Kick-off: rack power cord, C13 to C20

Data-centre fitters need a two-metre mains cord that feeds servers and switches from the large outlets of a power distribution unit. One end is a C13 connector, the other a C20 plug, both straight.

**Volume and price.** 200,000 a year. It is a low-price item; cost comes right after safety.

**Fits (IEC 60320-1), mm**
- C14 inlet: takes a nose 23 x 15.6, at least 18 long, with 5.5 chamfers on its two earth-side corners. Pins are 2 x 4, line and neutral 14 apart, earth midway and 4 off their row. The earth pin is 3 longer.
- C19 outlet: enters a recess 29 x 21, 19.5 deep. Blades are 6 x 2, line and neutral 13 apart, earth midway and 8 off their row.

**Targets**
- 10 A at 230 V, with at most 5 W lost in the cord. The outlet's 16 A breaker is the only protection.
- At least 1.8 m of free cord; at most 400 g.
- Neighbouring sockets leave 30 x 20 mm for the C13 end and 40 x 28 mm for the C20 end. Each end is at most 80 mm long, strain relief included.
- Earth leads by at least 2 mm at both ends.
- Live metal in the C13 lies at least 4 mm behind its face.
- The C13 pulls out by hand with 10 to 50 N. The outlet may need 60 N.
- Each end holds a 133 N pull on the cord, and stands being dressed sharply sideways.
- Dry rooms, air to 45 °C. Insulating mouldings to UL 94 V-0; the cord of a type approved for North America.
- Every cord passes 2,000 V.
- Packed in a 300 x 200 mm bag.

**Our means.** Cable cutting, crimping, stamping, injection and insert moulding, assembly and electrical test in house. Cable, plating, springs, turned parts, screws, die castings and packaging come from regular suppliers.

**Design reasoning**

**What the cord has to survive**

The current is steady, so heat decides the copper. The forces are small and occasional: up to 50 N at the C13, up to 60 N at the C20, and 133 N when somebody pulls on the cord. That last load must not reach the crimps.

**Choosing the copper between 5 W and 400 g**

Out and back, current runs through about 4.1 m of core. At 10 A, 16 AWG (1.31 mm²) loses 100 x 0.0172 x 4.1 / 1.31 = 5.4 W, which is too much. 14 AWG (2.08 mm²) loses 3.4 W, and about 4.1 W with the copper at 70 °C. 12 AWG would add some 65 g of copper and break the mass limit. I take 14 AWG in a bought SJT cable, 10 mm over the jacket. Its 1.98 m of free length weighs about 260 g of the cord's 360 g.

**Moulded ends, not screwed ones**

A screwed end needs three terminal screws and two for the cord clamp. Two ends make ten per cord, or two million screws a year. Crimped terminals with plastic moulded round them need none, and the moulding also grips the jacket. The price is that a damaged cord is replaced whole.

**Springs that melt must never reach**

The C13's contacts have to move. Each is a pair of leaves in 0.6 mm phosphor bronze with a free throat of 1.2 mm, so a 2 mm pin spreads each leaf by 0.4 mm. A leaf clamped rigidly 7.7 mm from its throat would press with 3 x 110,000 x 0.065 x 0.4 / 7.7³ = 19 N. Its root is held along one edge only and gives a little, so I estimate 9 N, still to be tested. Six leaves at a friction of 0.3 to 0.45 then give 16 to 24 N. In 0.8 mm strip the same leaf would press 2.4 times as hard, and withdrawal could pass 50 N.

PVC shot straight round these leaves would lock them. They therefore sit in a hard carrier of PBT-GF30 V0 with a pocket for each contact. A one-piece rear cap would need threading on before crimping, since a contact 4.2 mm wide cannot pass a 3.2 mm hole. I split the cap in two.

The split falls out of the layout. Each core lies 2 mm to one side of its pin's axis, and the earth pin is 4 mm off the others' row. With the crimps all turned inwards, the three cores lie in one row. The cap halves meet in that plane and squeeze each core's 3.4 mm insulation to 3.2 mm, which keeps the melt out. An arm on each half snaps over a rib on the carrier. The contacts float about 0.2 mm along the pin and to each side, so they can follow a pin that is slightly off centre.

**A stiff face for the C20**

A plug moulded whole in soft PVC would have a shroud that folds when it is aimed badly, and blades that splay. The shroud is therefore PBT-GF30 V0, with walls of 1.7 to 2.1 mm and a floor 2.5 mm thick that carries the blades.

Soft PVC straight behind that floor is the next temptation. But 60 N pushes three blades back on about 9 mm² of shoulder each, or 2 MPa, and a PVC of 85 Shore A gives way visibly at that. A first shot of semi-rigid PVC, 60 Shore D, backs the shoulders and locks blades, crimps and jacket together. The soft body goes over it. This costs a second moulding cycle.

The blades are 2 mm brass C260, nickel plated. Live tips stand 5 mm behind the shroud's mouth and the earth tip 2 mm, so earth leads by 3 mm.

**One crimp for six terminals**

Contacts and blades end in the same open barrel, 0.6 mm thick and 3.6 mm long, folded to a B on strands bared for 5 mm. It squeezes the copper by about a sixth. One barrel shape means one crimp form to control: too deep cuts strands, too shallow runs hot.

**Keeping a pull out of the crimps**

In each end 27 mm of jacket is bonded in. Even the length ahead of the first tail slot, 7 mm in the C13 and 8 mm in the C20, would see only about 0.6 MPa at 133 N. Should the jacket creep, the earth core is laid in a bow and goes taut last.

Behind each collar a tapered tail spreads the bend. The C13's has five 1.5 mm slots, above and below by turns. The C20's has crossed pairs, so it bends in both planes.

**Tools and what they ask**

- Contacts: a progressive die, from strip tinned on the reel. 600,000 a year pay for it.
- Blades: blanked and coined, the tail formed to a barrel, plated last.
- Carrier, cap halves and shroud: injection moulded, with 0.5 to 0.6 degree of draft on the long walls. The carrier's pockets open to the rear.
- C20 inner moulding and both bodies: insert moulded, parted in the plane of the narrow sides' middles, with sides leaning 2 degrees (0.6 on the C13 nose). Steel blades plug the C13's slots, and their shoulders set the carrier 1.2 mm behind the face. The gate sits under the collar, so the melt presses the carrier on to them.

Bought in are the cable and a coated steel twist tie.

**Order of assembly**

1. Cut and strip the cable; crimp three contacts on one end and three blades on the other.
2. Shut the cap halves on the cores, then slide the carrier over the contacts until both arms snap.
3. Press the blades through the shroud's floor, up to their shoulders.
4. Shoot the inner moulding, then both bodies.
5. Gauge the faces and test continuity, polarity and 2,000 V.
6. Fold into four turns and tie.

**Check against the brief**

- Fits: met. The nose is 23 x 15.6 mm and 18.5 mm long, with 5.5 mm chamfers on the earth side; the recess is 29 x 21 mm within about 0.2 mm, mouth to floor, and 19.5 mm deep. Line and neutral are 14 mm apart in the C13, with earth 4 mm off their row; the C20's 6 x 2 mm blades have 13 and 8 mm.
- Loss: 3.4 W in the cores, or 4.1 W warm; the total with contacts and crimps is to be tested.
- 16 A breaker: missed as drawn. The cable would shed 8.7 W at 16 A, or 10.4 W with the copper at 70 °C; its temperature is to be tested. The breaker will not cut a load between 10 and 16 A, which overloads the C13. Before release its contacts and crimps must therefore be sized to carry 16 A steadily, without taking withdrawal past 50 N, and their temperature at that current tested in 45 °C air against the PVC's 105 °C. The model doesn't have this change yet: it still shows the C13's contacts and crimps as they were before that sizing.
- Free cord 1.98 m, mass 360 g: met.
- Room: met. The C13 end is 25.5 x 17.5 mm at its widest and highest, 67 mm long; the C20 end 33 x 25 mm, 68 mm long.
- Earth lead: met, 3 mm at the C20 and at least 2.6 mm at the C13 with the contacts' float.
- Live metal behind the C13 face: met, 4.9 mm with a contact drawn forward.
- C13 withdrawal: estimated 16 to 24 N before any set in the leaves, to be tested.
- Outlet at 60 N: the blades are backed by the inner moulding; to be tested.
- 133 N pull: low bond stress at the jacket, but 5 MPa on the C20 shroud's lips if they alone held; to be tested. Sideways dressing: to be tested; the C13's tail is stiffer sideways than up and down.
- 45 °C air: both PVC compounds are rated 105 °C; the temperature rise is to be tested.
- V-0 and cord type: met by the chosen grades, if their V-0 holds down to 0.8 mm of wall, and by SJT cable.
- 2,000 V: tested on every cord. The thinnest wall between C13 pockets is 2.2 mm.
- Bag: the hank is about 240 x 150 mm and nearly 60 mm high, so its fit in a flat 300 x 200 mm bag is to be tested.
- Price: not costed.

Two weak spots stay open. The socket contact's neck has 3.4 mm² of bronze, which conducts like 0.5 mm² of copper, so it runs at about 20 A/mm² of copper equivalent, or 32 A/mm² at 16 A. It is 1.6 mm long and loses about 5 mW, or 14 mW at 16 A; it is part of the sizing for 16 A. The edge of each leaf's root radius is strained most, by an estimated 0.7 %. Elastically that is 110,000 x 0.007 = 770 MPa, past the yield of most phosphor bronze spring tempers, so the leaf may take a set and lose grip. Its root must be eased or its deflection cut before release. I accept that friction alone holds both ends, and that neither face is sealed.

design.py (build123d, millimetres) builds the pieces and their assembly, and ends with product, the parts list, where each made piece names the folder of its shop programs. Its other words: bodies: what moves as one, the first standing still; joins: how the copies of a body hold; flexible: thin and springy; cables: drawn only; order: each copy with the way it comes from, and how far; stands: false if it is held, hung or bolted down; mounted: what a wall, door or bench holds; set: formed after fitting; in_place: wound, tied or threaded where it sits; yearly: how many are made in a year; spec: the ratings, loads, sizes and flows of such a product; tools: tool points with their payload.

FILE: design.py
"""C13 to C20 power cord, 2 m, 10 A 230 V, folded and tied as it is packed.

Each end has its own frame: the mating face at z = 0, the cord toward +z, the body's parting at y = 0.
"""
from functools import cache
from itertools import pairwise
from math import cos, pi, radians, sin, tan

from build123d import *


DRAFT = 0.6  # hard mouldings
LEAN = 2  # the PVC mouldings' sides, from the parting

# Cord: SJT, 3 x 14 AWG, 1.98 m between the tails
CORD_D = 10
CORD_BORE, CORE_D, LAY_R = 7.8, 3.4, 2.05
CORE_LEAD, CROTCH_L, CROTCH_R = 0.5, 5.5, 1.2
C13_BOW, C20_BOW = (1.5, 3), (2.5, -3)  # the earth core is cut as long as the others and bows out to here, so it goes taut last
JACKET_L = 27  # bonded into each body
CORD_STUB = 20  # the cord behind a tail, on which the moulds shut
LAY = {"earth": 90, "line": 210, "neutral": 330}  # degrees round the cord at the C13
C13_PLACE = Location((-59, -80, 38), (-107, 38, 173))
C20_PLACE = Location((59, -49, 45), (-117, -50, 164))
HANK = [  # four turns, from the C13 to the C20
    (-4, -21, 19), (24, -22, 15), (57, -27, 15), (81, -27, 19), (101, -18, 25), (111, 0, 30),
    (108, 21, 33), (96, 34, 34), (69, 43, 32), (41, 43, 28), (13, 39, 23), (-12, 36, 20),
    (-40, 34, 22), (-65, 28, 27), (-85, 15, 31), (-99, -11, 28), (-97, -19, 24), (-92, -25, 20),
    (-55, -31, 12), (-26, -28, 11), (4, -27, 9), (27, -30, 7), (66, -33, 5), (85, -28, 7),
    (98, -15, 15), (98, -3, 22), (81, 15, 27), (60, 26, 23), (31, 35, 16), (3, 38, 11),
    (-31, 41, 11), (-50, 42, 14), (-80, 37, 20), (-98, 25, 20), (-106, 8, 14), (-102, -6, 8),
    (-76, -22, 5), (-57, -23, 5), (-28, -19, 6), (1, -16, 7), (29, -17, 6), (48, -19, 6),
    (87, -11, 8), (94, -1, 12), (94, 16, 18), (80, 34, 21), (54, 47, 20), (30, 51, 19),
    (-5, 50, 17), (-32, 51, 20), (-59, 51, 25), (-79, 47, 28), (-104, 30, 29), (-110, 13, 26),
    (-105, -2, 21), (-89, -12, 15), (-59, -13, 9), (-38, -10, 8), (-7, -6, 7), (28, -6, 6),
    (61, -9, 5), (75, -6, 5), (90, 8, 6), (91, 29, 8), (79, 44, 9), (56, 53, 9),
    (36, 55, 8), (-4, 53, 7), (-40, 52, 6), (-60, 54, 8), (-95, 56, 15), (-110, 47, 13),
    (-115, 34, 9), (-103, 12, 5), (-96, 7, 5), (-69, -1, 6), (-42, 0, 9), (-16, 0, 16),
]

# Twist tie
TIE_D = 1.4
TIE_PLACE = Location((-12, 0, 0), (0, 12, 4))
TIE_ROUND = [(52.5, 5.7), (50.3, 17), (36.2, 20.5), (-21.6, 21.1), (-27, 10.4), (-16.8, 7.1)]  # the outer turns, in y and z
TWIST_AT, TWIST_L, TWIST_TURNS = (0, 14, 0.8), 9, 1.5  # its twisted ends stand between the turns

# C13 face, IEC 60320-1 sheet C13: takes pins of 2 x 4
NOSE_W, NOSE_H, NOSE_L, NOSE_CHAMFER, NOSE_R = 23, 15.6, 18.5, 5.5, 3.5
SLOT, MOUTH = (2.5, 4.5), (3, 5.5)  # in the carrier, and in the skin before it
C13_PITCH, C13_OFFSET = 14, 4
SOCKETS = {
    "earth": Pos(0, C13_OFFSET / 2),
    "line": Pos(-C13_PITCH / 2, -C13_OFFSET / 2) * Rot(Z=180),
    "neutral": Pos(C13_PITCH / 2, -C13_OFFSET / 2) * Rot(Z=180),
}

# C13 body; a grip's rows are z, width and height at each crest and waist
C13_GRIP = [(17, 23.5, 15), (20, 25.5, 16.5), (22, 25.5, 16.5), (34, 19.5, 14), (39.5, 22.5, 17.5), (41, 22.5, 17.5), (46, 18, 13)]
C13_GRIP_R, C13_COLLAR_END, C13_END, C13_TAIL_D = 3.5, 43.5, 67, (15, 13)
C13_TAIL_SLOTS = [48, 52, 56, 60, 64]  # above and below by turns
C13_PANEL = (14, 12, 20.5, 7.9)  # rating panel: width, length, front edge, floor
C13_JACKET = C13_END - JACKET_L
TAIL_SLOT_W, TAIL_EDGE, PANEL_R = 1.5, 0.8, 1

# The open barrel of all six terminals, as it lies on a socket contact about its pin's axis
STRIP_T, FLOOR_W, FLOOR_Y, CHANNEL_R, NECK_H = 0.6, 0.6, -3, 1.2, 0.2
CRIMP_Z, CORE_Y = (19.4, 23), -2
BARE_Z = (18.6, 23.6)  # a core is bared 5: a brush before the barrel and a window behind it
CRIMP_FLOOR, CRADLE_R, CRIMP_SEAM, CRIMP_DIVE = 1.4, 1, 0.04, 0.4  # the shut crimp, along the strip's middle
CHANNEL_X = FLOOR_W / 2 + CHANNEL_R  # inside of the side walls
WALL_Y = FLOOR_Y + CHANNEL_R  # where the side walls begin
CURL_R = (CRIMP_FLOOR + 2 * CRADLE_R - STRIP_T - CRIMP_SEAM) / 4
WING_H = (CRIMP_FLOOR - FLOOR_W + pi * (CRADLE_R - CHANNEL_R - STRIP_T / 2)) / 2 + pi * CURL_R + CRIMP_DIVE

# C13 socket contact
BOX_Z, BOX_H, NOTCH_R = (14.1, 17.8), 3.6, 1
LEAF_ROOT, LEAF_L, LEAF_IN, FLARE_L, FLARE_OUT, LEAF_R = 13, 6.2, 8, 0.65, 24, 1.2

# C13 carrier and the two halves of its cap; the pockets have their sizes at the front
SKIN, POCKET_Z = 1.2, 4  # black, then pale, inside the slots
CARRIER_END, CAP_END, CARRIER_WALL, LIVE_ROOF = 24.5, 26.5, 1.1, 1.8
CARRIER_R, VALLEY_R, KNEE_R, HAUNCH_R, CARRIER_DRAFT = 1.8, 0.6, 2, 2.9, 0.5
POCKET_W, POCKET_H, POCKET_R = 4.4, 4.6, 0.7
GROOVE_Y, GROOVE_R, FLOAT = -3.65, 1.8, 0.2  # for the contact's channel, which floats between the groove's end and a plug
SEAL_D, PLUG_PLAY = 3.2, 0.05  # the cap squeezes each core's insulation by 0.1 all round
ARM_W, ARM_T, ARM_END, ARM_PLAY = 3.6, 1, 14.5, 0.1
RIB_W, RIB_H, CATCH_Z = 1.4, 0.6, 16  # each half snaps over a rib by 0.4

# C20 face, IEC 60320 C20: recess 29 x 21, blades 6 x 2, earth 3 ahead
RECESS_W, RECESS_H, RECESS_R, RECESS_L = 29, 21, 2, 19.5
BLADE_W, BLADE_T, LIVE_TIP, EARTH_TIP = 6, 2, 5, 2
C20_PITCH, C20_OFFSET = 13, 8
BLADES = {
    "earth": Pos(0, -C20_OFFSET / 2),
    "line": Pos(-C20_PITCH / 2, C20_OFFSET / 2) * Rot(Z=180),
    "neutral": Pos(C20_PITCH / 2, C20_OFFSET / 2) * Rot(Z=180),
}
TIP_W, TIP_T, BEVEL_L = 4.2, 0.7, 1.5  # the lead-in, on all four sides
ROOT_W, ROOT_LEAD, SHOULDER_W, SHOULDER_END, BLADE_R = 6.3, 0.8, 7.8, 24, 0.5
RAMP_L, BLADE_CRIMP_Z = 2, 26.8  # the coined tail thins over the ramp
BARREL = Pos(0, STRIP_T - FLOOR_Y - BLADE_T / 2, BLADE_CRIMP_Z - CRIMP_Z[0])  # its floor is flush with one face of the blade

# C20 shroud
SHROUD_WALL, SHROUD_L, SHROUD_EDGE = 1.8, 21, 0.7
FLOOR_Z = 22  # back of the floor that carries the blades
SEAT_W, SEAT_H = ROOT_W - 0.1, BLADE_T + 0.05  # a blade passes freely, and its root bites
SPIGOT_W, SPIGOT_H, SPIGOT_R, SPIGOT_END = 26.6, 17.6, 3.8, 25.5
LIP_W, LIP_H, LIP_L = 16, 0.8, 1.8

# C20 inner moulding and body
INNER = [(25, 23.2, 13.8), (30, 23.2, 13.8), (41, 17, 13), (46, 17, 13)]
INNER_R, INNER_END = 2.5, 45.5
KEY_W, KEY_L, KEY_Z, KEY_FLOOR = 4, 6, 30, 3.5  # pockets opposite each crimp
C20_GRIP = [(20, 30.5, 22.5), (26, 30.5, 22.5), (38.5, 23.5, 17.5), (44.5, 26.5, 21), (46, 26.5, 21), (50, 23, 17.5)]
C20_GRIP_R, C20_COLLAR_END, C20_END, C20_TAIL_D = 3, 48, 68, (15.5, 13)
C20_TAIL_SLOTS, C20_SIDE_SLOTS, TAIL_WEB = [54.5, 63.5], [50, 59], 2.5
C20_PANEL = (20, 5.5, 22.5, 10.8)
THUMB_Z, THUMB_W, THUMB_DEPTH, THUMB_RIB_H, THUMB_RIBS = (30, 38), (16, 11), 0.7, 0.4, 5  # the ribbed hollow behind the panel
C20_JACKET = C20_END - JACKET_L

# Gates of the buried mouldings; the bodies flow round their scars
PIN_GATE_D, PVC_GATE_D, SCAR_H = 1.6, 3, 0.15
CARRIER_GATE = Plane((C13_PITCH / 4, 0, SKIN), z_dir=(0, 0, -1))
CAP_GATE, EARTH_CAP_GATE = Plane((C13_PITCH / 2, -C13_OFFSET, CAP_END)), Plane((0, C13_OFFSET, CAP_END))
SHROUD_GATE = Plane((0, (SPIGOT_H + LIP_H - SHROUD_WALL) / 2, SPIGOT_END))
INNER_GATE = Plane((INNER[1][1] / 2, 0, SPIGOT_END + 2.5), z_dir=(1, 0, 0))


# Shapes that both ends share

def along(z0, z1, d):
    """A round length on the axis."""
    return Solid.make_cylinder(d / 2, z1 - z0, Plane.XY.offset(z0))


def scar(gate, d=PIN_GATE_D):
    return gate.location * along(-SCAR_H, SCAR_H, 1.2 * d)


def mirrored(half):
    """An outline that is symmetric about the y axis, from x, y and radius of the corners on one side."""
    corners = half + [(-x, y, r) for x, y, r in reversed(half)]
    with BuildSketch() as outline:
        Polygon(*[(x, y) for x, y, _ in corners], align=None)
        for x, y, r in corners:
            if r:
                fillet(outline.vertices().sort_by_distance((x, y))[0], r)
    return outline.sketch


def wire(path, d):
    """A round section along a path."""
    with BuildPart() as run:
        with BuildSketch(Plane(path @ 0, z_dir=path % 0)):
            Circle(d / 2)
        sweep(path=path)
    return run.part


def grip_size(rows, z):
    """Half the width and height of a grip at z."""
    a, b = next((a, b) for a, b in pairwise(rows) if z <= b[0])
    blend = (1 - cos(pi * (z - a[0]) / (b[0] - a[0]))) / 2
    return [(a[k] + (b[k] - a[k]) * blend) / 2 for k in (1, 2)]


def grip(rows, r, z0, z1):
    """A grip from z0 to z1 that flows from row to row; its sides and ends lean in from the parting."""
    lean = tan(radians(LEAN))
    with BuildPart() as body:
        for z in range(rows[0][0], rows[-1][0] + 1):
            x, y = grip_size(rows, z)
            top = x - y * lean
            with BuildSketch(Plane.XY.offset(z)) as row:
                Polygon((x, 0), (top, y), (-top, y), (-x, 0), (-top, -y), (top, -y), align=None)
                fillet(row.vertices().filter_by(lambda v: abs(v.Y) > 1), r)
        loft()
        y = rows[0][1]
        with BuildSketch(Plane.YZ):
            Polygon((0, z0), (y, z0 + y * lean), (y, z1 - y * lean), (0, z1), (-y, z1 - y * lean), (-y, z0 + y * lean), align=None)
        extrude(amount=y, both=True, mode=Mode.INTERSECT)
    return body.part


def tail(z0, z1, diameters):
    """The tapered strain relief behind a collar."""
    root, end = (d / 2 for d in diameters)
    with BuildPart() as cone:
        with BuildSketch(Plane.XZ) as side:
            Polygon((0, z0 - 1), (root, z0 - 1), (end, z1 - TAIL_EDGE / 2), (CORD_D / 2, z1), (0, z1), align=None)
            fillet(side.vertices().sort_by(Axis.X)[-2], TAIL_EDGE)
        revolve(axis=Axis.Z)
    return cone.part


def tail_slot(z, start):
    """A slot across a tail that opens toward +y, with its round end at y = start."""
    end, mouth = TAIL_SLOT_W / 2, TAIL_SLOT_W / 2 + CORD_D * tan(radians(LEAN / 2))
    with BuildPart() as slot:
        with BuildSketch(Plane.YZ.shift_origin((0, start, z))) as side:
            Polygon((0, -end), (CORD_D, -mouth), (CORD_D, mouth), (0, end), align=None)
            fillet(side.vertices().group_by(Axis.X)[0], 0.8 * end)
        extrude(amount=CORD_D, both=True)
    return slot.part


def panels(width, length, front, floor):
    """The shallow rating panels on both wide faces of a grip."""
    with BuildPart() as pads:
        with BuildSketch(Plane.XZ.offset(floor)):
            with Locations((0, front + length / 2)):
                RectangleRounded(width, length, PANEL_R)
        extrude(amount=1)
        mirror(about=Plane.XZ)
    return pads.part


# The cord and its tie

def hank(radius=0, angle=0, steps=96):
    """Points and headings from tail to tail: on the cord's centre line, or on a core that lies at this radius and angle."""
    a, b = Plane(C13_PLACE).offset(C13_END), Plane(C20_PLACE).offset(C20_END)
    line = Edge.make_spline([a.origin, *map(Vector, HANK), b.origin], [a.z_dir, -b.z_dir], scale=False)
    through = []
    for t in (k / steps for k in range(steps + 1)):
        up, ahead = a.y_dir * (1 - t) + b.y_dir * t, line % t
        side = up.cross(ahead).normalized().rotate(Axis((0, 0, 0), ahead), angle + 180 * t)  # a lay of half a turn
        through.append(["cord", line @ t + side * radius, ahead])
    return through


def fan(terminal, angle, start, jacket, bow=None):
    """A core's way from its terminal to its place in the jacket's mouth."""
    x, y, _ = terminal.position
    straight = start + CORE_LEAD
    stops = [(x, y, straight), (LAY_R * cos(radians(angle)), LAY_R * sin(radians(angle)), jacket)]
    if bow:
        stops.insert(1, (*bow, (straight + jacket) / 2))
    with BuildLine() as way:
        Line((x, y, start), stops[0])
        for a, b in pairwise(stops):
            mid = (a[2] + b[2]) / 2
            Bezier(a, (*a[:2], mid), (*b[:2], mid), b)
    return way.wire()


def c13_fan(pole):
    return fan(SOCKETS[pole] * Pos(0, CORE_Y), LAY[pole], CAP_END, C13_JACKET, C13_BOW if pole == "earth" else None)


def c20_fan(pole):
    terminal = BLADES[pole] * BARREL * Pos(0, CORE_Y, BARE_Z[1])
    return fan(terminal, -LAY[pole], terminal.position.Z, C20_JACKET, C20_BOW if pole == "earth" else None)


def fanned(fans, jacket):
    """The cores behind their terminals, with the narrow room between them at the jacket's mouth left unfilled"""
    with BuildPart() as cores:
        for z in (jacket - CROTCH_L, jacket - CROTCH_L / 2, jacket):
            with BuildSketch(Plane.XY.offset(z)):
                Polygon(*[tuple(path.intersect(Plane.XY.offset(z))[0])[:2] for path in fans], align=None)
                offset(amount=CROTCH_R)
        loft(ruled=True)
        add([wire(path, CORE_D) for path in fans])
    return cores.part


def make_jacket_end():
    with BuildPart() as jacket:
        with BuildSketch():
            Circle(CORD_D / 2)
            Circle(CORD_BORE / 2, mode=Mode.SUBTRACT)
        extrude(amount=JACKET_L)
    return jacket.part


def core_end(path, front):
    """An insulated core from the end of a tail to its bared strands."""
    with BuildPart() as core:
        add([wire(path, CORE_D), Pos(path @ 1) * along(0, JACKET_L, CORE_D), front])
    return core.part


def make_c13_core(pole):
    sealed = Pos(0, CORE_Y) * (along(BARE_Z[1], CARRIER_END, CORE_D) + along(CARRIER_END, CAP_END, SEAL_D))
    return core_end(c13_fan(pole), SOCKETS[pole] * (crimped_strands() + sealed))


def make_c20_core(pole):
    return core_end(c20_fan(pole), BLADES[pole] * BARREL * crimped_strands())


def make_twist_tie():
    with BuildSketch(Plane.YZ) as bundle:
        Polygon(*TIE_ROUND, align=None)
        offset(amount=(CORD_D + TIE_D) / 2)
    with BuildSketch(Plane(TWIST_AT)) as ends:
        with GridLocations(0.8 * TIE_D, 1, 2, 1):
            Circle(TIE_D / 2)
    with BuildPart() as tie:
        add(wire(bundle.sketch.wire(), TIE_D))
        add(Solid.extrude_linear_with_rotation(ends.sketch.face(), TWIST_AT, (0, 0, TWIST_L), 360 * TWIST_TURNS))
    return tie.part


# The crimp of both ends

def channel(grow):
    """The room in the contact's round-bottomed channel, grown by so much."""
    with BuildSketch() as room:
        with Locations((0, WALL_Y)):
            SlotCenterToCenter(FLOOR_W, 2 * (CHANNEL_R + grow))
            Rectangle(4 * CHANNEL_X, 2 * CHANNEL_X, align=(Align.CENTER, Align.MIN), mode=Mode.SUBTRACT)
    return room.sketch


def u_section(height):
    """The strip bent to a channel, with side walls of that height."""
    with BuildSketch() as section:
        add(channel(STRIP_T))
        add(channel(0), mode=Mode.SUBTRACT)
        with Locations((0, WALL_Y + height / 2)), GridLocations(2 * CHANNEL_X + STRIP_T, 1, 2, 1):
            Rectangle(STRIP_T, height)
    return section.sketch


def shut_crimp():
    """The B of the shut crimp, and the room in it, which squeezes the core's 2.08 mm2 by a sixth."""
    y = FLOOR_Y - STRIP_T / 2
    with BuildLine() as wing:
        floor = Line((0, y), (CRIMP_FLOOR / 2, y))
        cradle = JernArc(floor @ 1, floor % 1, CRADLE_R, 90)
        curl = JernArc(cradle @ 1, cradle % 1, CURL_R, 180)
        dive = PolarLine(curl @ 1, CRIMP_DIVE, direction=curl % 1)
    with BuildSketch() as barrel:
        trace(wing.edges(), STRIP_T)
        mirror(about=Plane.YZ)
    with BuildSketch() as room:
        with BuildLine():
            add(wing.line)
            Polyline(dive @ 1, (0, (dive @ 1).Y), floor @ 0)
        make_face()
        mirror(about=Plane.YZ)
        add(barrel.sketch, mode=Mode.SUBTRACT)
    return barrel.sketch, room.sketch


def crimped_strands():
    with BuildPart() as strands:
        with BuildSketch(Plane.XY.offset(BARE_Z[0])):
            add(shut_crimp()[1])
        extrude(amount=BARE_Z[1] - BARE_Z[0])
    return strands.part


def crimp_tail(start, crimped):
    """A low neck from z = start, and behind it the barrel, open or shut; its serrations are left out"""
    with BuildPart() as barrel:
        with BuildSketch(Plane.XY.offset(start)):
            add(u_section(NECK_H))
        extrude(amount=CRIMP_Z[0] - start)
        with BuildSketch(Plane.XY.offset(CRIMP_Z[0])):
            add(shut_crimp()[0] if crimped else u_section(WING_H))
        extrude(amount=CRIMP_Z[1] - CRIMP_Z[0])
    return barrel.part


# The C13 end

def make_socket_contact(crimped=True):
    """Two leaves on a channel that ends in a B crimp. Their throat of 1.2 is free: a 2 mm pin spreads each by 0.4, at about 9 N."""
    x, r = CHANNEL_X + STRIP_T / 2, LEAF_R + STRIP_T / 2
    with BuildPart() as contact:
        with BuildSketch(Plane.XZ.offset(-WALL_Y)):  # a leaf
            with BuildLine():
                knee = JernArc((x, LEAF_ROOT), (0, -1), r, -LEAF_IN)
                leaf = PolarLine(knee @ 1, LEAF_L, direction=knee % 1)
                throat = JernArc(leaf @ 1, leaf % 1, r, LEAF_IN + FLARE_OUT)
                PolarLine(throat @ 1, FLARE_L, direction=throat % 1)
            trace(line_width=STRIP_T)
        extrude(amount=BOX_H, dir=(0, 1, 0))
        mirror(about=Plane.YZ)
        with BuildSketch(Plane.XY.offset(LEAF_ROOT)):
            add(u_section(BOX_H))
        extrude(amount=BOX_Z[1] - LEAF_ROOT)
        with BuildSketch(Plane.YZ):  # the leaves run into the channel's floor with a radius
            with Locations((WALL_Y, BOX_Z[0])):
                RectangleRounded(BOX_H, BOX_H, NOTCH_R, align=Align.MAX)
        extrude(amount=POCKET_W, both=True, mode=Mode.SUBTRACT)
        add(crimp_tail(BOX_Z[1], crimped))
    return contact.part


def growth(z):
    """How far the draft has widened the carrier and its pockets at z."""
    return (z - POCKET_Z) * tan(radians(CARRIER_DRAFT))


def pocket(z, bottom=GROOVE_Y, r=GROOVE_R, play=0):
    """A pocket from z to the carrier's rear face, with the groove for its contact's channel."""
    with BuildPart() as room:
        for level in (z, CARRIER_END):
            grow = growth(level)
            x = POCKET_W / 2 + grow - play
            with BuildSketch(Plane.XY.offset(level)):
                add(mirrored([(x, bottom - grow, r), (x, POCKET_H / 2 + grow, POCKET_R)]))
        loft(ruled=True)
    return room.part


def pockets():
    room = pocket(POCKET_Z, -POCKET_H / 2, POCKET_R) + pocket(BOX_Z[0] - FLOAT)
    return [place * room for place in SOCKETS.values()]


def carrier_outline(z):
    """A wall round each of the three pockets."""
    wall, row = CARRIER_WALL + growth(z), C13_PITCH / 2
    x, roof, floor = POCKET_W / 2 + wall, (C13_OFFSET + POCKET_H) / 2 + wall, wall - GROOVE_Y - C13_OFFSET / 2
    under = CARRIER_WALL - LIVE_ROOF - roof
    return mirrored([(row - x, -floor, VALLEY_R), (row - x, under, CARRIER_R), (row + x, under, KNEE_R),
                     (row + x, floor, HAUNCH_R), (x, floor, VALLEY_R), (x, roof, CARRIER_R)])


@cache
def carrier_blank():
    with BuildPart() as blank:
        for z in (SKIN, CARRIER_END):
            with BuildSketch(Plane.XY.offset(z)):
                add(carrier_outline(z))
        loft(ruled=True)
    return blank.part


def pin_slots(size, depth):
    with BuildPart() as slots:
        with BuildSketch():
            with Locations(*SOCKETS.values()):
                Rectangle(*size)
        extrude(amount=depth)
    return slots.part


def across(width, z, front, rear, behind=0):
    """A drafted bar across the earth pocket, from z to the carrier's rear face or so far behind it.
    It stands out above and below by so much at its front, and at that face."""
    height = POCKET_H / 2 - GROOVE_Y + 2 * (CARRIER_WALL + growth(CARRIER_END))
    with BuildPart() as bar:
        for level, out in ((z, front), (CARRIER_END, rear)):
            with BuildSketch(Plane.XY.offset(level)):
                with Locations(SOCKETS["earth"] * Pos(0, (POCKET_H / 2 + GROOVE_Y) / 2)):
                    Rectangle(width + 2 * (growth(level) - growth(z)), height + 2 * out)
        loft(ruled=True)
        if behind:
            extrude(bar.faces().sort_by(Axis.Z)[-1], behind)
    return bar.part


def make_c13_carrier():
    """Takes the crimped contacts from behind. Each pocket walls in its contact, crimp and bare strands, and stops the leaves' tips."""
    with BuildPart() as carrier:
        add([carrier_blank(), across(RIB_W, CATCH_Z, RIB_H, 0)])  # two catch ribs
        add([*pockets(), pin_slots(SLOT, POCKET_Z)], mode=Mode.SUBTRACT)
    return carrier.part

@cache
def cap_blank():
    """The plate on the carrier's rear face, and the two arms as one block."""
    with BuildPart() as blank:
        with BuildSketch(Plane.XY.offset(CARRIER_END)):
            add(carrier_outline(CARRIER_END))
        extrude(amount=CAP_END - CARRIER_END)
        add(across(ARM_W, ARM_END, ARM_T, ARM_T + ARM_PLAY, CAP_END - CARRIER_END))
    return blank.part


def between_arms(behind=0):
    return across(2 * ARM_W, ARM_END, 2 * ARM_PLAY, ARM_PLAY, behind)


def windows():
    """The ribs' room in the two arms, open to the rear."""
    with BuildPart() as room:
        add(across(RIB_W + 2 * ARM_PLAY, CATCH_Z - ARM_PLAY, 2 * ARM_T, 2 * ARM_T, CAP_END - CARRIER_END))
        add(between_arms(CAP_END - CARRIER_END), mode=Mode.SUBTRACT)
    return room.part


def cap_half(keep):
    """The two halves shut round the cores' insulation and seal the pockets; the melt presses them on the carrier's rim.
    Their plugs bear on the pockets' roofs, which holds the halves together, and take the pins' push on the contacts."""
    plug = split(pocket(BOX_Z[1] + FLOAT, play=PLUG_PLAY), Plane.ZX)
    with BuildPart() as cap:
        add(cap_blank())
        add([between_arms(), windows()], mode=Mode.SUBTRACT)
        with Locations(*SOCKETS.values()):
            add(plug)
            with Locations((0, CORE_Y)):
                add(along(CARRIER_END, CAP_END, SEAL_D), mode=Mode.SUBTRACT)
        split(bisect_by=Plane.ZX, keep=keep)
    return cap.part


def make_c13_cap():
    return cap_half(Keep.BOTTOM)


def make_c13_earth_cap():
    return cap_half(Keep.TOP)


@cache
def c13_insert():
    """The sealed carrier, the cores and the jacket, as the melt meets them; the chinks round the arms are left unfilled"""
    with BuildPart() as insert:
        add([carrier_blank(), cap_blank(), *map(scar, (CARRIER_GATE, CAP_GATE, EARTH_CAP_GATE))])
        add([fanned([c13_fan(pole) for pole in LAY], C13_JACKET), along(C13_JACKET, C13_END + CORD_STUB, CORD_D)])
    return insert.part


@cache
def c13_outside():
    """Nose, grip and slotted tail."""
    x, y, lean = NOSE_W / 2, NOSE_H / 2, tan(radians(DRAFT))
    half = [(x - y * lean, -y), (x, 0), (x - (y - NOSE_CHAMFER) * lean, y - NOSE_CHAMFER), (x - NOSE_CHAMFER, y)]
    with BuildPart() as body:
        with BuildSketch() as face:
            Polygon(*half, *[(-u, v) for u, v in reversed(half)], align=None)
            fillet(face.vertices().filter_by(lambda v: abs(v.Y) > 1), NOSE_R)
        extrude(amount=NOSE_L + 1)
        add([grip(C13_GRIP, C13_GRIP_R, NOSE_L, C13_COLLAR_END), tail(C13_COLLAR_END, C13_END, C13_TAIL_D)])
        add(panels(*C13_PANEL), mode=Mode.SUBTRACT)
        add([Rot(Z=180 * k) * tail_slot(z, 0.2) for k, z in enumerate(C13_TAIL_SLOTS)], mode=Mode.SUBTRACT)
    return body.part


def make_c13_body():
    with BuildPart() as body:
        add(c13_outside())
        add([c13_insert(), pin_slots(MOUTH, SKIN)], mode=Mode.SUBTRACT)
    return body.part


# The C20 end

def blade_outline(tip):
    """One side of a blade, as x, z and radius: tip, blade, root and shoulder."""
    return [(TIP_W / 2, tip, 0), (BLADE_W / 2, tip + BEVEL_L, 0), (BLADE_W / 2, RECESS_L, 0), (ROOT_W / 2, RECESS_L + ROOT_LEAD, 0),
            (ROOT_W / 2, FLOOR_Z, 0), (SHOULDER_W / 2, FLOOR_Z, 0), (SHOULDER_W / 2, SHOULDER_END, BLADE_R)]


def make_blade(tip, crimped=True):
    """A solid blade with a coined tip, and a tail that is coined thin and formed to an open barrel."""
    _, rise, shift = BARREL.position
    with BuildPart() as ramp:
        with BuildSketch(Plane.XY.offset(SHOULDER_END)):
            add(channel(STRIP_T).moved(Pos(0, rise)))
        extrude(amount=RAMP_L)
        split(bisect_by=Plane((0, rise + WALL_Y, SHOULDER_END), z_dir=(0, -RAMP_L, -CHANNEL_R)))
    with BuildPart() as blade:
        with BuildSketch(Plane.XZ):
            add(mirrored(blade_outline(tip)))
        extrude(amount=BLADE_T / 2, both=True)
        with BuildSketch(Plane.YZ):  # the lead-in on both wide faces
            Polygon((TIP_T / 2, tip), (BLADE_T / 2, tip), (BLADE_T / 2, tip + BEVEL_L), align=None)
            mirror(about=Plane.YZ)
        extrude(amount=BLADE_W, both=True, mode=Mode.SUBTRACT)
        add([ramp.part, BARREL * crimp_tail(SHOULDER_END - shift, crimped)])
    return blade.part


def make_live_blade():
    return make_blade(LIVE_TIP)


def make_earth_blade():
    return make_blade(EARTH_TIP)


def blades():
    """Earth, line and neutral, in their places."""
    return [place * make_blade(EARTH_TIP if pole == "earth" else LIVE_TIP) for pole, place in BLADES.items()]


@cache
def shroud_blank():
    """The shroud's outside: a box, and behind it a spigot with two lips that the body locks round."""
    with BuildPart() as blank:
        with BuildSketch():
            RectangleRounded(RECESS_W + 2 * SHROUD_WALL, RECESS_H + 2 * SHROUD_WALL, RECESS_R + SHROUD_WALL)
        extrude(amount=SHROUD_L, taper=-DRAFT)
        fillet(blank.edges().group_by(Axis.Z)[0], SHROUD_EDGE)
        with BuildSketch(Plane.XY.offset(SHROUD_L)):
            RectangleRounded(SPIGOT_W, SPIGOT_H, SPIGOT_R)
        extrude(amount=SPIGOT_END - SHROUD_L, taper=DRAFT)
        with Locations((0, 0, SPIGOT_END - LIP_L / 2)):
            Box(LIP_W, SPIGOT_H + 2 * LIP_H, LIP_L)
    return blank.part


def spigot_room():
    with BuildPart() as room:
        with BuildSketch(Plane.XY.offset(SPIGOT_END)):
            RectangleRounded(SPIGOT_W - 2 * SHROUD_WALL, SPIGOT_H - 2 * SHROUD_WALL, SPIGOT_R - SHROUD_WALL)
        extrude(amount=FLOOR_Z - SPIGOT_END, taper=DRAFT)
    return room.part


def shroud_shot():
    """The shroud with its floor whole."""
    widen = RECESS_L * tan(radians(DRAFT))  # the recess has its size at half depth
    with BuildPart() as shroud:
        add(shroud_blank())
        with BuildSketch():
            RectangleRounded(RECESS_W + widen, RECESS_H + widen, RECESS_R)
        extrude(amount=RECESS_L, taper=DRAFT, mode=Mode.SUBTRACT)
        mouth, floor = shroud.faces().filter_by(Plane.XY).sort_by(Axis.Z)[:2]
        fillet([*mouth.inner_wires()[0].edges(), *floor.edges()], SHROUD_EDGE / 2)
        add(spigot_room(), mode=Mode.SUBTRACT)
    return shroud.part


def make_c20_shroud():
    """The crimped blades are pushed through its floor from behind, up to their shoulders."""
    with BuildPart() as shroud:
        add(shroud_shot())
        with BuildSketch(Plane.XY.offset(RECESS_L)):
            with Locations(*BLADES.values()):
                Rectangle(SEAT_W, SEAT_H)
        extrude(amount=FLOOR_Z - RECESS_L, mode=Mode.SUBTRACT)
    return shroud.part


@cache
def c20_wiring():
    """The blades with their cores, and the jacket's end."""
    with BuildPart() as wiring:
        add([fanned([c20_fan(pole) for pole in LAY], C20_JACKET), along(C20_JACKET, C20_END + CORD_STUB, CORD_D)])
        add(blades() + [place * BARREL * crimped_strands() for place in BLADES.values()])
    return wiring.part


@cache
def inner_outside():
    with BuildPart() as inner:
        add(grip(INNER, INNER_R, 0, INNER_END))
        split(bisect_by=Plane.XY.offset(SPIGOT_END))
        for place in BLADES.values():  # pockets even out the wall and key the body
            x, y, _ = place.position
            way = -1 if y > 0 else 1
            with BuildSketch(Plane((x, way * KEY_FLOOR, KEY_Z), x_dir=(1, 0, 0), z_dir=(0, way, 0))):
                RectangleRounded(KEY_W, KEY_L, 1)
            extrude(amount=SPIGOT_H / 2, taper=-LEAN, mode=Mode.SUBTRACT)
        add(spigot_room())
    return inner.part


def make_c20_inner_moulding():
    """A hard first shot that locks blades, crimps and jacket together."""
    with BuildPart() as inner:
        add(inner_outside())
        add(c20_wiring(), mode=Mode.SUBTRACT)
    return inner.part


@cache
def c20_insert():
    """All that lies in the mould when the C20 body is shot."""
    with BuildPart() as insert:
        add([shroud_blank(), inner_outside(), scar(SHROUD_GATE), scar(INNER_GATE, PVC_GATE_D), along(C20_JACKET, C20_END + CORD_STUB, CORD_D)])
    return insert.part


def thumb_hollows():
    """The ribbed hollows that run down into the waist, on both wide faces."""
    (front, rear), steps = THUMB_Z, 2 * THUMB_RIBS
    levels = [front + (rear - front) * k / steps for k in range(steps + 1)]
    floor = [(grip_size(C20_GRIP, z)[1] - THUMB_DEPTH + THUMB_RIB_H * (k % 2), z) for k, z in enumerate(levels)]
    with BuildPart() as hollows:
        with BuildSketch(Plane.YZ):
            Polygon((RECESS_H, front), (RECESS_H, rear), *reversed(floor), align=None)
        extrude(amount=THUMB_W[0], both=True)
        with BuildSketch(Plane.XZ) as plan:
            Polygon((-THUMB_W[0] / 2, front), (THUMB_W[0] / 2, front), (THUMB_W[1] / 2, rear), (-THUMB_W[1] / 2, rear), align=None)
            fillet(plan.vertices(), PANEL_R)
        extrude(amount=RECESS_H, both=True, mode=Mode.INTERSECT)
        mirror(about=Plane.XZ)
    return hollows.part


@cache
def c20_outside():
    """Grip and tail; the tail's slots stand in crossed pairs."""
    with BuildPart() as body:
        add(grip(C20_GRIP, C20_GRIP_R, 0, C20_COLLAR_END))
        split(bisect_by=Plane.XY.offset(SHROUD_L))
        add(tail(C20_COLLAR_END, C20_END, C20_TAIL_D))
        add([panels(*C20_PANEL), thumb_hollows()], mode=Mode.SUBTRACT)
        add([Rot(Z=turn) * tail_slot(z, TAIL_WEB / 2) for z in C20_TAIL_SLOTS for turn in (0, 180)], mode=Mode.SUBTRACT)
        with BuildSketch(Plane.XZ):
            with Locations(*[(0, z) for z in C20_SIDE_SLOTS]), GridLocations(CORD_D + TAIL_WEB, 1, 2, 1):
                SlotOverall(CORD_D, TAIL_SLOT_W)
        extrude(amount=CORD_D, both=True, taper=-LEAN / 2, mode=Mode.SUBTRACT)
    return body.part


def make_c20_body():
    with BuildPart() as body:
        add(c20_outside())
        add(c20_insert(), mode=Mode.SUBTRACT)
    return body.part


if __name__ == "__main__":
    jacket, contact, blade = make_jacket_end(), make_socket_contact(), make_live_blade()
    assembly = Compound(children=[
        C13_PLACE * Pos(Z=C13_JACKET) * jacket,  # Jacket end-1
        C20_PLACE * Pos(Z=C20_JACKET) * jacket,  # Jacket end-2
        C13_PLACE * make_c13_core("earth"),  # C13 earth core-1
        C13_PLACE * make_c13_core("line"),  # C13 line core-1
        C13_PLACE * make_c13_core("neutral"),  # C13 neutral core-1
        C20_PLACE * make_c20_core("earth"),  # C20 earth core-1
        C20_PLACE * make_c20_core("line"),  # C20 line core-1
        C20_PLACE * make_c20_core("neutral"),  # C20 neutral core-1
        *[C13_PLACE * place * contact for place in SOCKETS.values()],  # Socket contact
        C13_PLACE * make_c13_carrier(),  # C13 carrier-1
        C13_PLACE * make_c13_cap(),  # C13 cap-1
        C13_PLACE * make_c13_earth_cap(),  # C13 earth cap-1
        C13_PLACE * make_c13_body(),  # C13 body-1
        C20_PLACE * BLADES["earth"] * make_earth_blade(),  # Earth blade-1
        *[C20_PLACE * BLADES[pole] * blade for pole in ("line", "neutral")],  # Live blade
        C20_PLACE * make_c20_shroud(),  # C20 shroud-1
        C20_PLACE * make_c20_inner_moulding(),  # C20 inner moulding-1
        C20_PLACE * make_c20_body(),  # C20 body-1
        TIE_PLACE * make_twist_tie(),  # Twist tie-1
    ])

SOFT_PVC, HARD_PVC = "plasticised PVC, 85 Shore A, UL 94 V-0, 105 C", "semi-rigid PVC, 60 Shore D, UL 94 V-0, 105 C"
CABLE = "mains cable SJT 3 x 14 AWG, 300 V 105 C"
COLOURS = {"earth": "green plastic", "line": "black plastic", "neutral": "white plastic"}
C13_CORES, C20_CORES = ([f"{end} {pole} core-1" for pole in LAY] for end in ("C13", "C20"))
CONTACTS = ["Socket contact-1", "Socket contact-2", "Socket contact-3"]
PINS = ["Earth blade-1", "Live blade-1", "Live blade-2"]
CAPS, C13_UP = ["C13 cap-1", "C13 earth cap-1"], Plane(C13_PLACE).y_dir
C13_FRONT, C20_FRONT = -Plane(C13_PLACE).z_dir, -Plane(C20_PLACE).z_dir

product = {
    "name": "C13 to C20 power cord, 2 m",
    "yearly": 200000,
    "pieces": {
        "Jacket end": {"bought": CABLE, "material": "PVC", "finish": "black plastic"},
        **{f"{end} {pole} core": {"bought": CABLE, "material": "copper", "finish": COLOURS[pole]} for end in ("C13", "C20") for pole in LAY},
        "Socket contact": {"folder": "socket_contact", "material": "phosphor bronze", "finish": "tin", "set": True},
        "C13 carrier": {"folder": "c13_carrier", "material": "PBT-GF30 V0", "finish": "#ddd6c8 plastic"},
        "C13 cap": {"folder": "c13_cap", "material": "PBT-GF30 V0", "finish": "#ddd6c8 plastic"},
        "C13 earth cap": {"folder": "c13_earth_cap", "material": "PBT-GF30 V0", "finish": "#ddd6c8 plastic"},
        "C13 body": {"folder": "c13_body", "material": "PVC", "compound": SOFT_PVC, "finish": "black plastic"},
        "Earth blade": {"folder": "earth_blade", "material": "brass C260", "finish": "nickel", "set": True},
        "Live blade": {"folder": "live_blade", "material": "brass C260", "finish": "nickel", "set": True},
        "C20 shroud": {"folder": "c20_shroud", "material": "PBT-GF30 V0", "finish": "black plastic"},
        "C20 inner moulding": {"folder": "c20_inner_moulding", "material": "PVC", "compound": HARD_PVC, "finish": "grey plastic"},
        "C20 body": {"folder": "c20_body", "material": "PVC", "compound": SOFT_PVC, "finish": "black plastic"},
        "Twist tie": {"bought": "twist tie, coated steel wire 1.4 x 250", "material": "mild steel S235", "finish": "black plastic",
                      "grams": 1, "flexible": True},
    },
    "bodies": {"cord": []},
    "joins": [  # earth, line and neutral each run blade, crimp, core, crimp, contact
        *[[terminal, core, "crimp"] for terminal, core in zip(CONTACTS + PINS, C13_CORES + C20_CORES)],
        *[[pin, "C20 shroud-1", "press"] for pin in PINS],
        *[[half, "C13 carrier-1", "snap"] for half in CAPS],
        *[["C13 body-1", insert, "overmould"] for insert in ("C13 carrier-1", *CAPS, "Jacket end-1", *C13_CORES)],
        *[["C20 inner moulding-1", insert, "overmould"] for insert in ("C20 shroud-1", "Jacket end-2", *PINS, *C20_CORES)],
        *[["C20 body-1", insert, "overmould"] for insert in ("C20 shroud-1", "C20 inner moulding-1", "Jacket end-2")],
    ],
    "cables": [  # the free 1.98 m of that same cable: its jacket, and the three cores that join the two ends
        {"d": CORD_D, "finish": "black plastic", "through": hank()},
        *[{"d": CORE_D, "finish": COLOURS[pole], "through": hank(LAY_R, angle)} for pole, angle in LAY.items()],
    ],
    "order": [
        {"put": ["Jacket end-1", "Jacket end-2", *C13_CORES, *C20_CORES]},  # the cable, cut and stripped
        *[{"put": [contact], "from": C13_FRONT, "travel": 10} for contact in CONTACTS],  # each is crimped on its free core
        *[{"put": [pin], "from": C20_FRONT, "travel": 10} for pin in PINS],
        {"put": ["C13 cap-1"], "from": -C13_UP, "travel": 15},  # a nest shuts both halves on the cores
        {"put": ["C13 earth cap-1"], "from": C13_UP, "travel": 15},
        {"put": ["C13 carrier-1"], "from": C13_FRONT, "travel": 25},
        {"put": ["C20 shroud-1"], "from": C20_FRONT, "travel": 28},
        {"put": ["C20 inner moulding-1"], "from": -C20_FRONT, "travel": 25},
        {"put": ["C20 body-1"], "from": -C20_FRONT, "travel": 28},
        {"put": ["C13 body-1"], "from": [0, 0, 1], "travel": 40},
        {"put": ["Twist tie-1"], "in_place": "tied"},
    ],
    "stands": False, "mounted": ["C13 body-1", "C20 shroud-1"],
    "spec": {
        "volts": 230,
        "grams": 360,  # about 260 g of it are the free cord
        "mates": [["C13 body-1", "C13"], ["C20 shroud-1", "C20"]],
        "swap": {"pull": -C20_FRONT, "grip": "C20 body-1", "tools": False},  # friction holds both ends, and the C13 is pulled likewise
        "amps": {copy: 10 for copy in (*CONTACTS[1:], *PINS[1:])},
        "live": {copy: 230 for copy in CONTACTS[1:]},  # the blades are live too, but only while an outlet fills the shroud
        "loads": [{"on": "Jacket end-1", "newtons": 133, "way": -C13_FRONT}, {"on": "Jacket end-2", "newtons": 133, "way": -C20_FRONT}],
    },
}
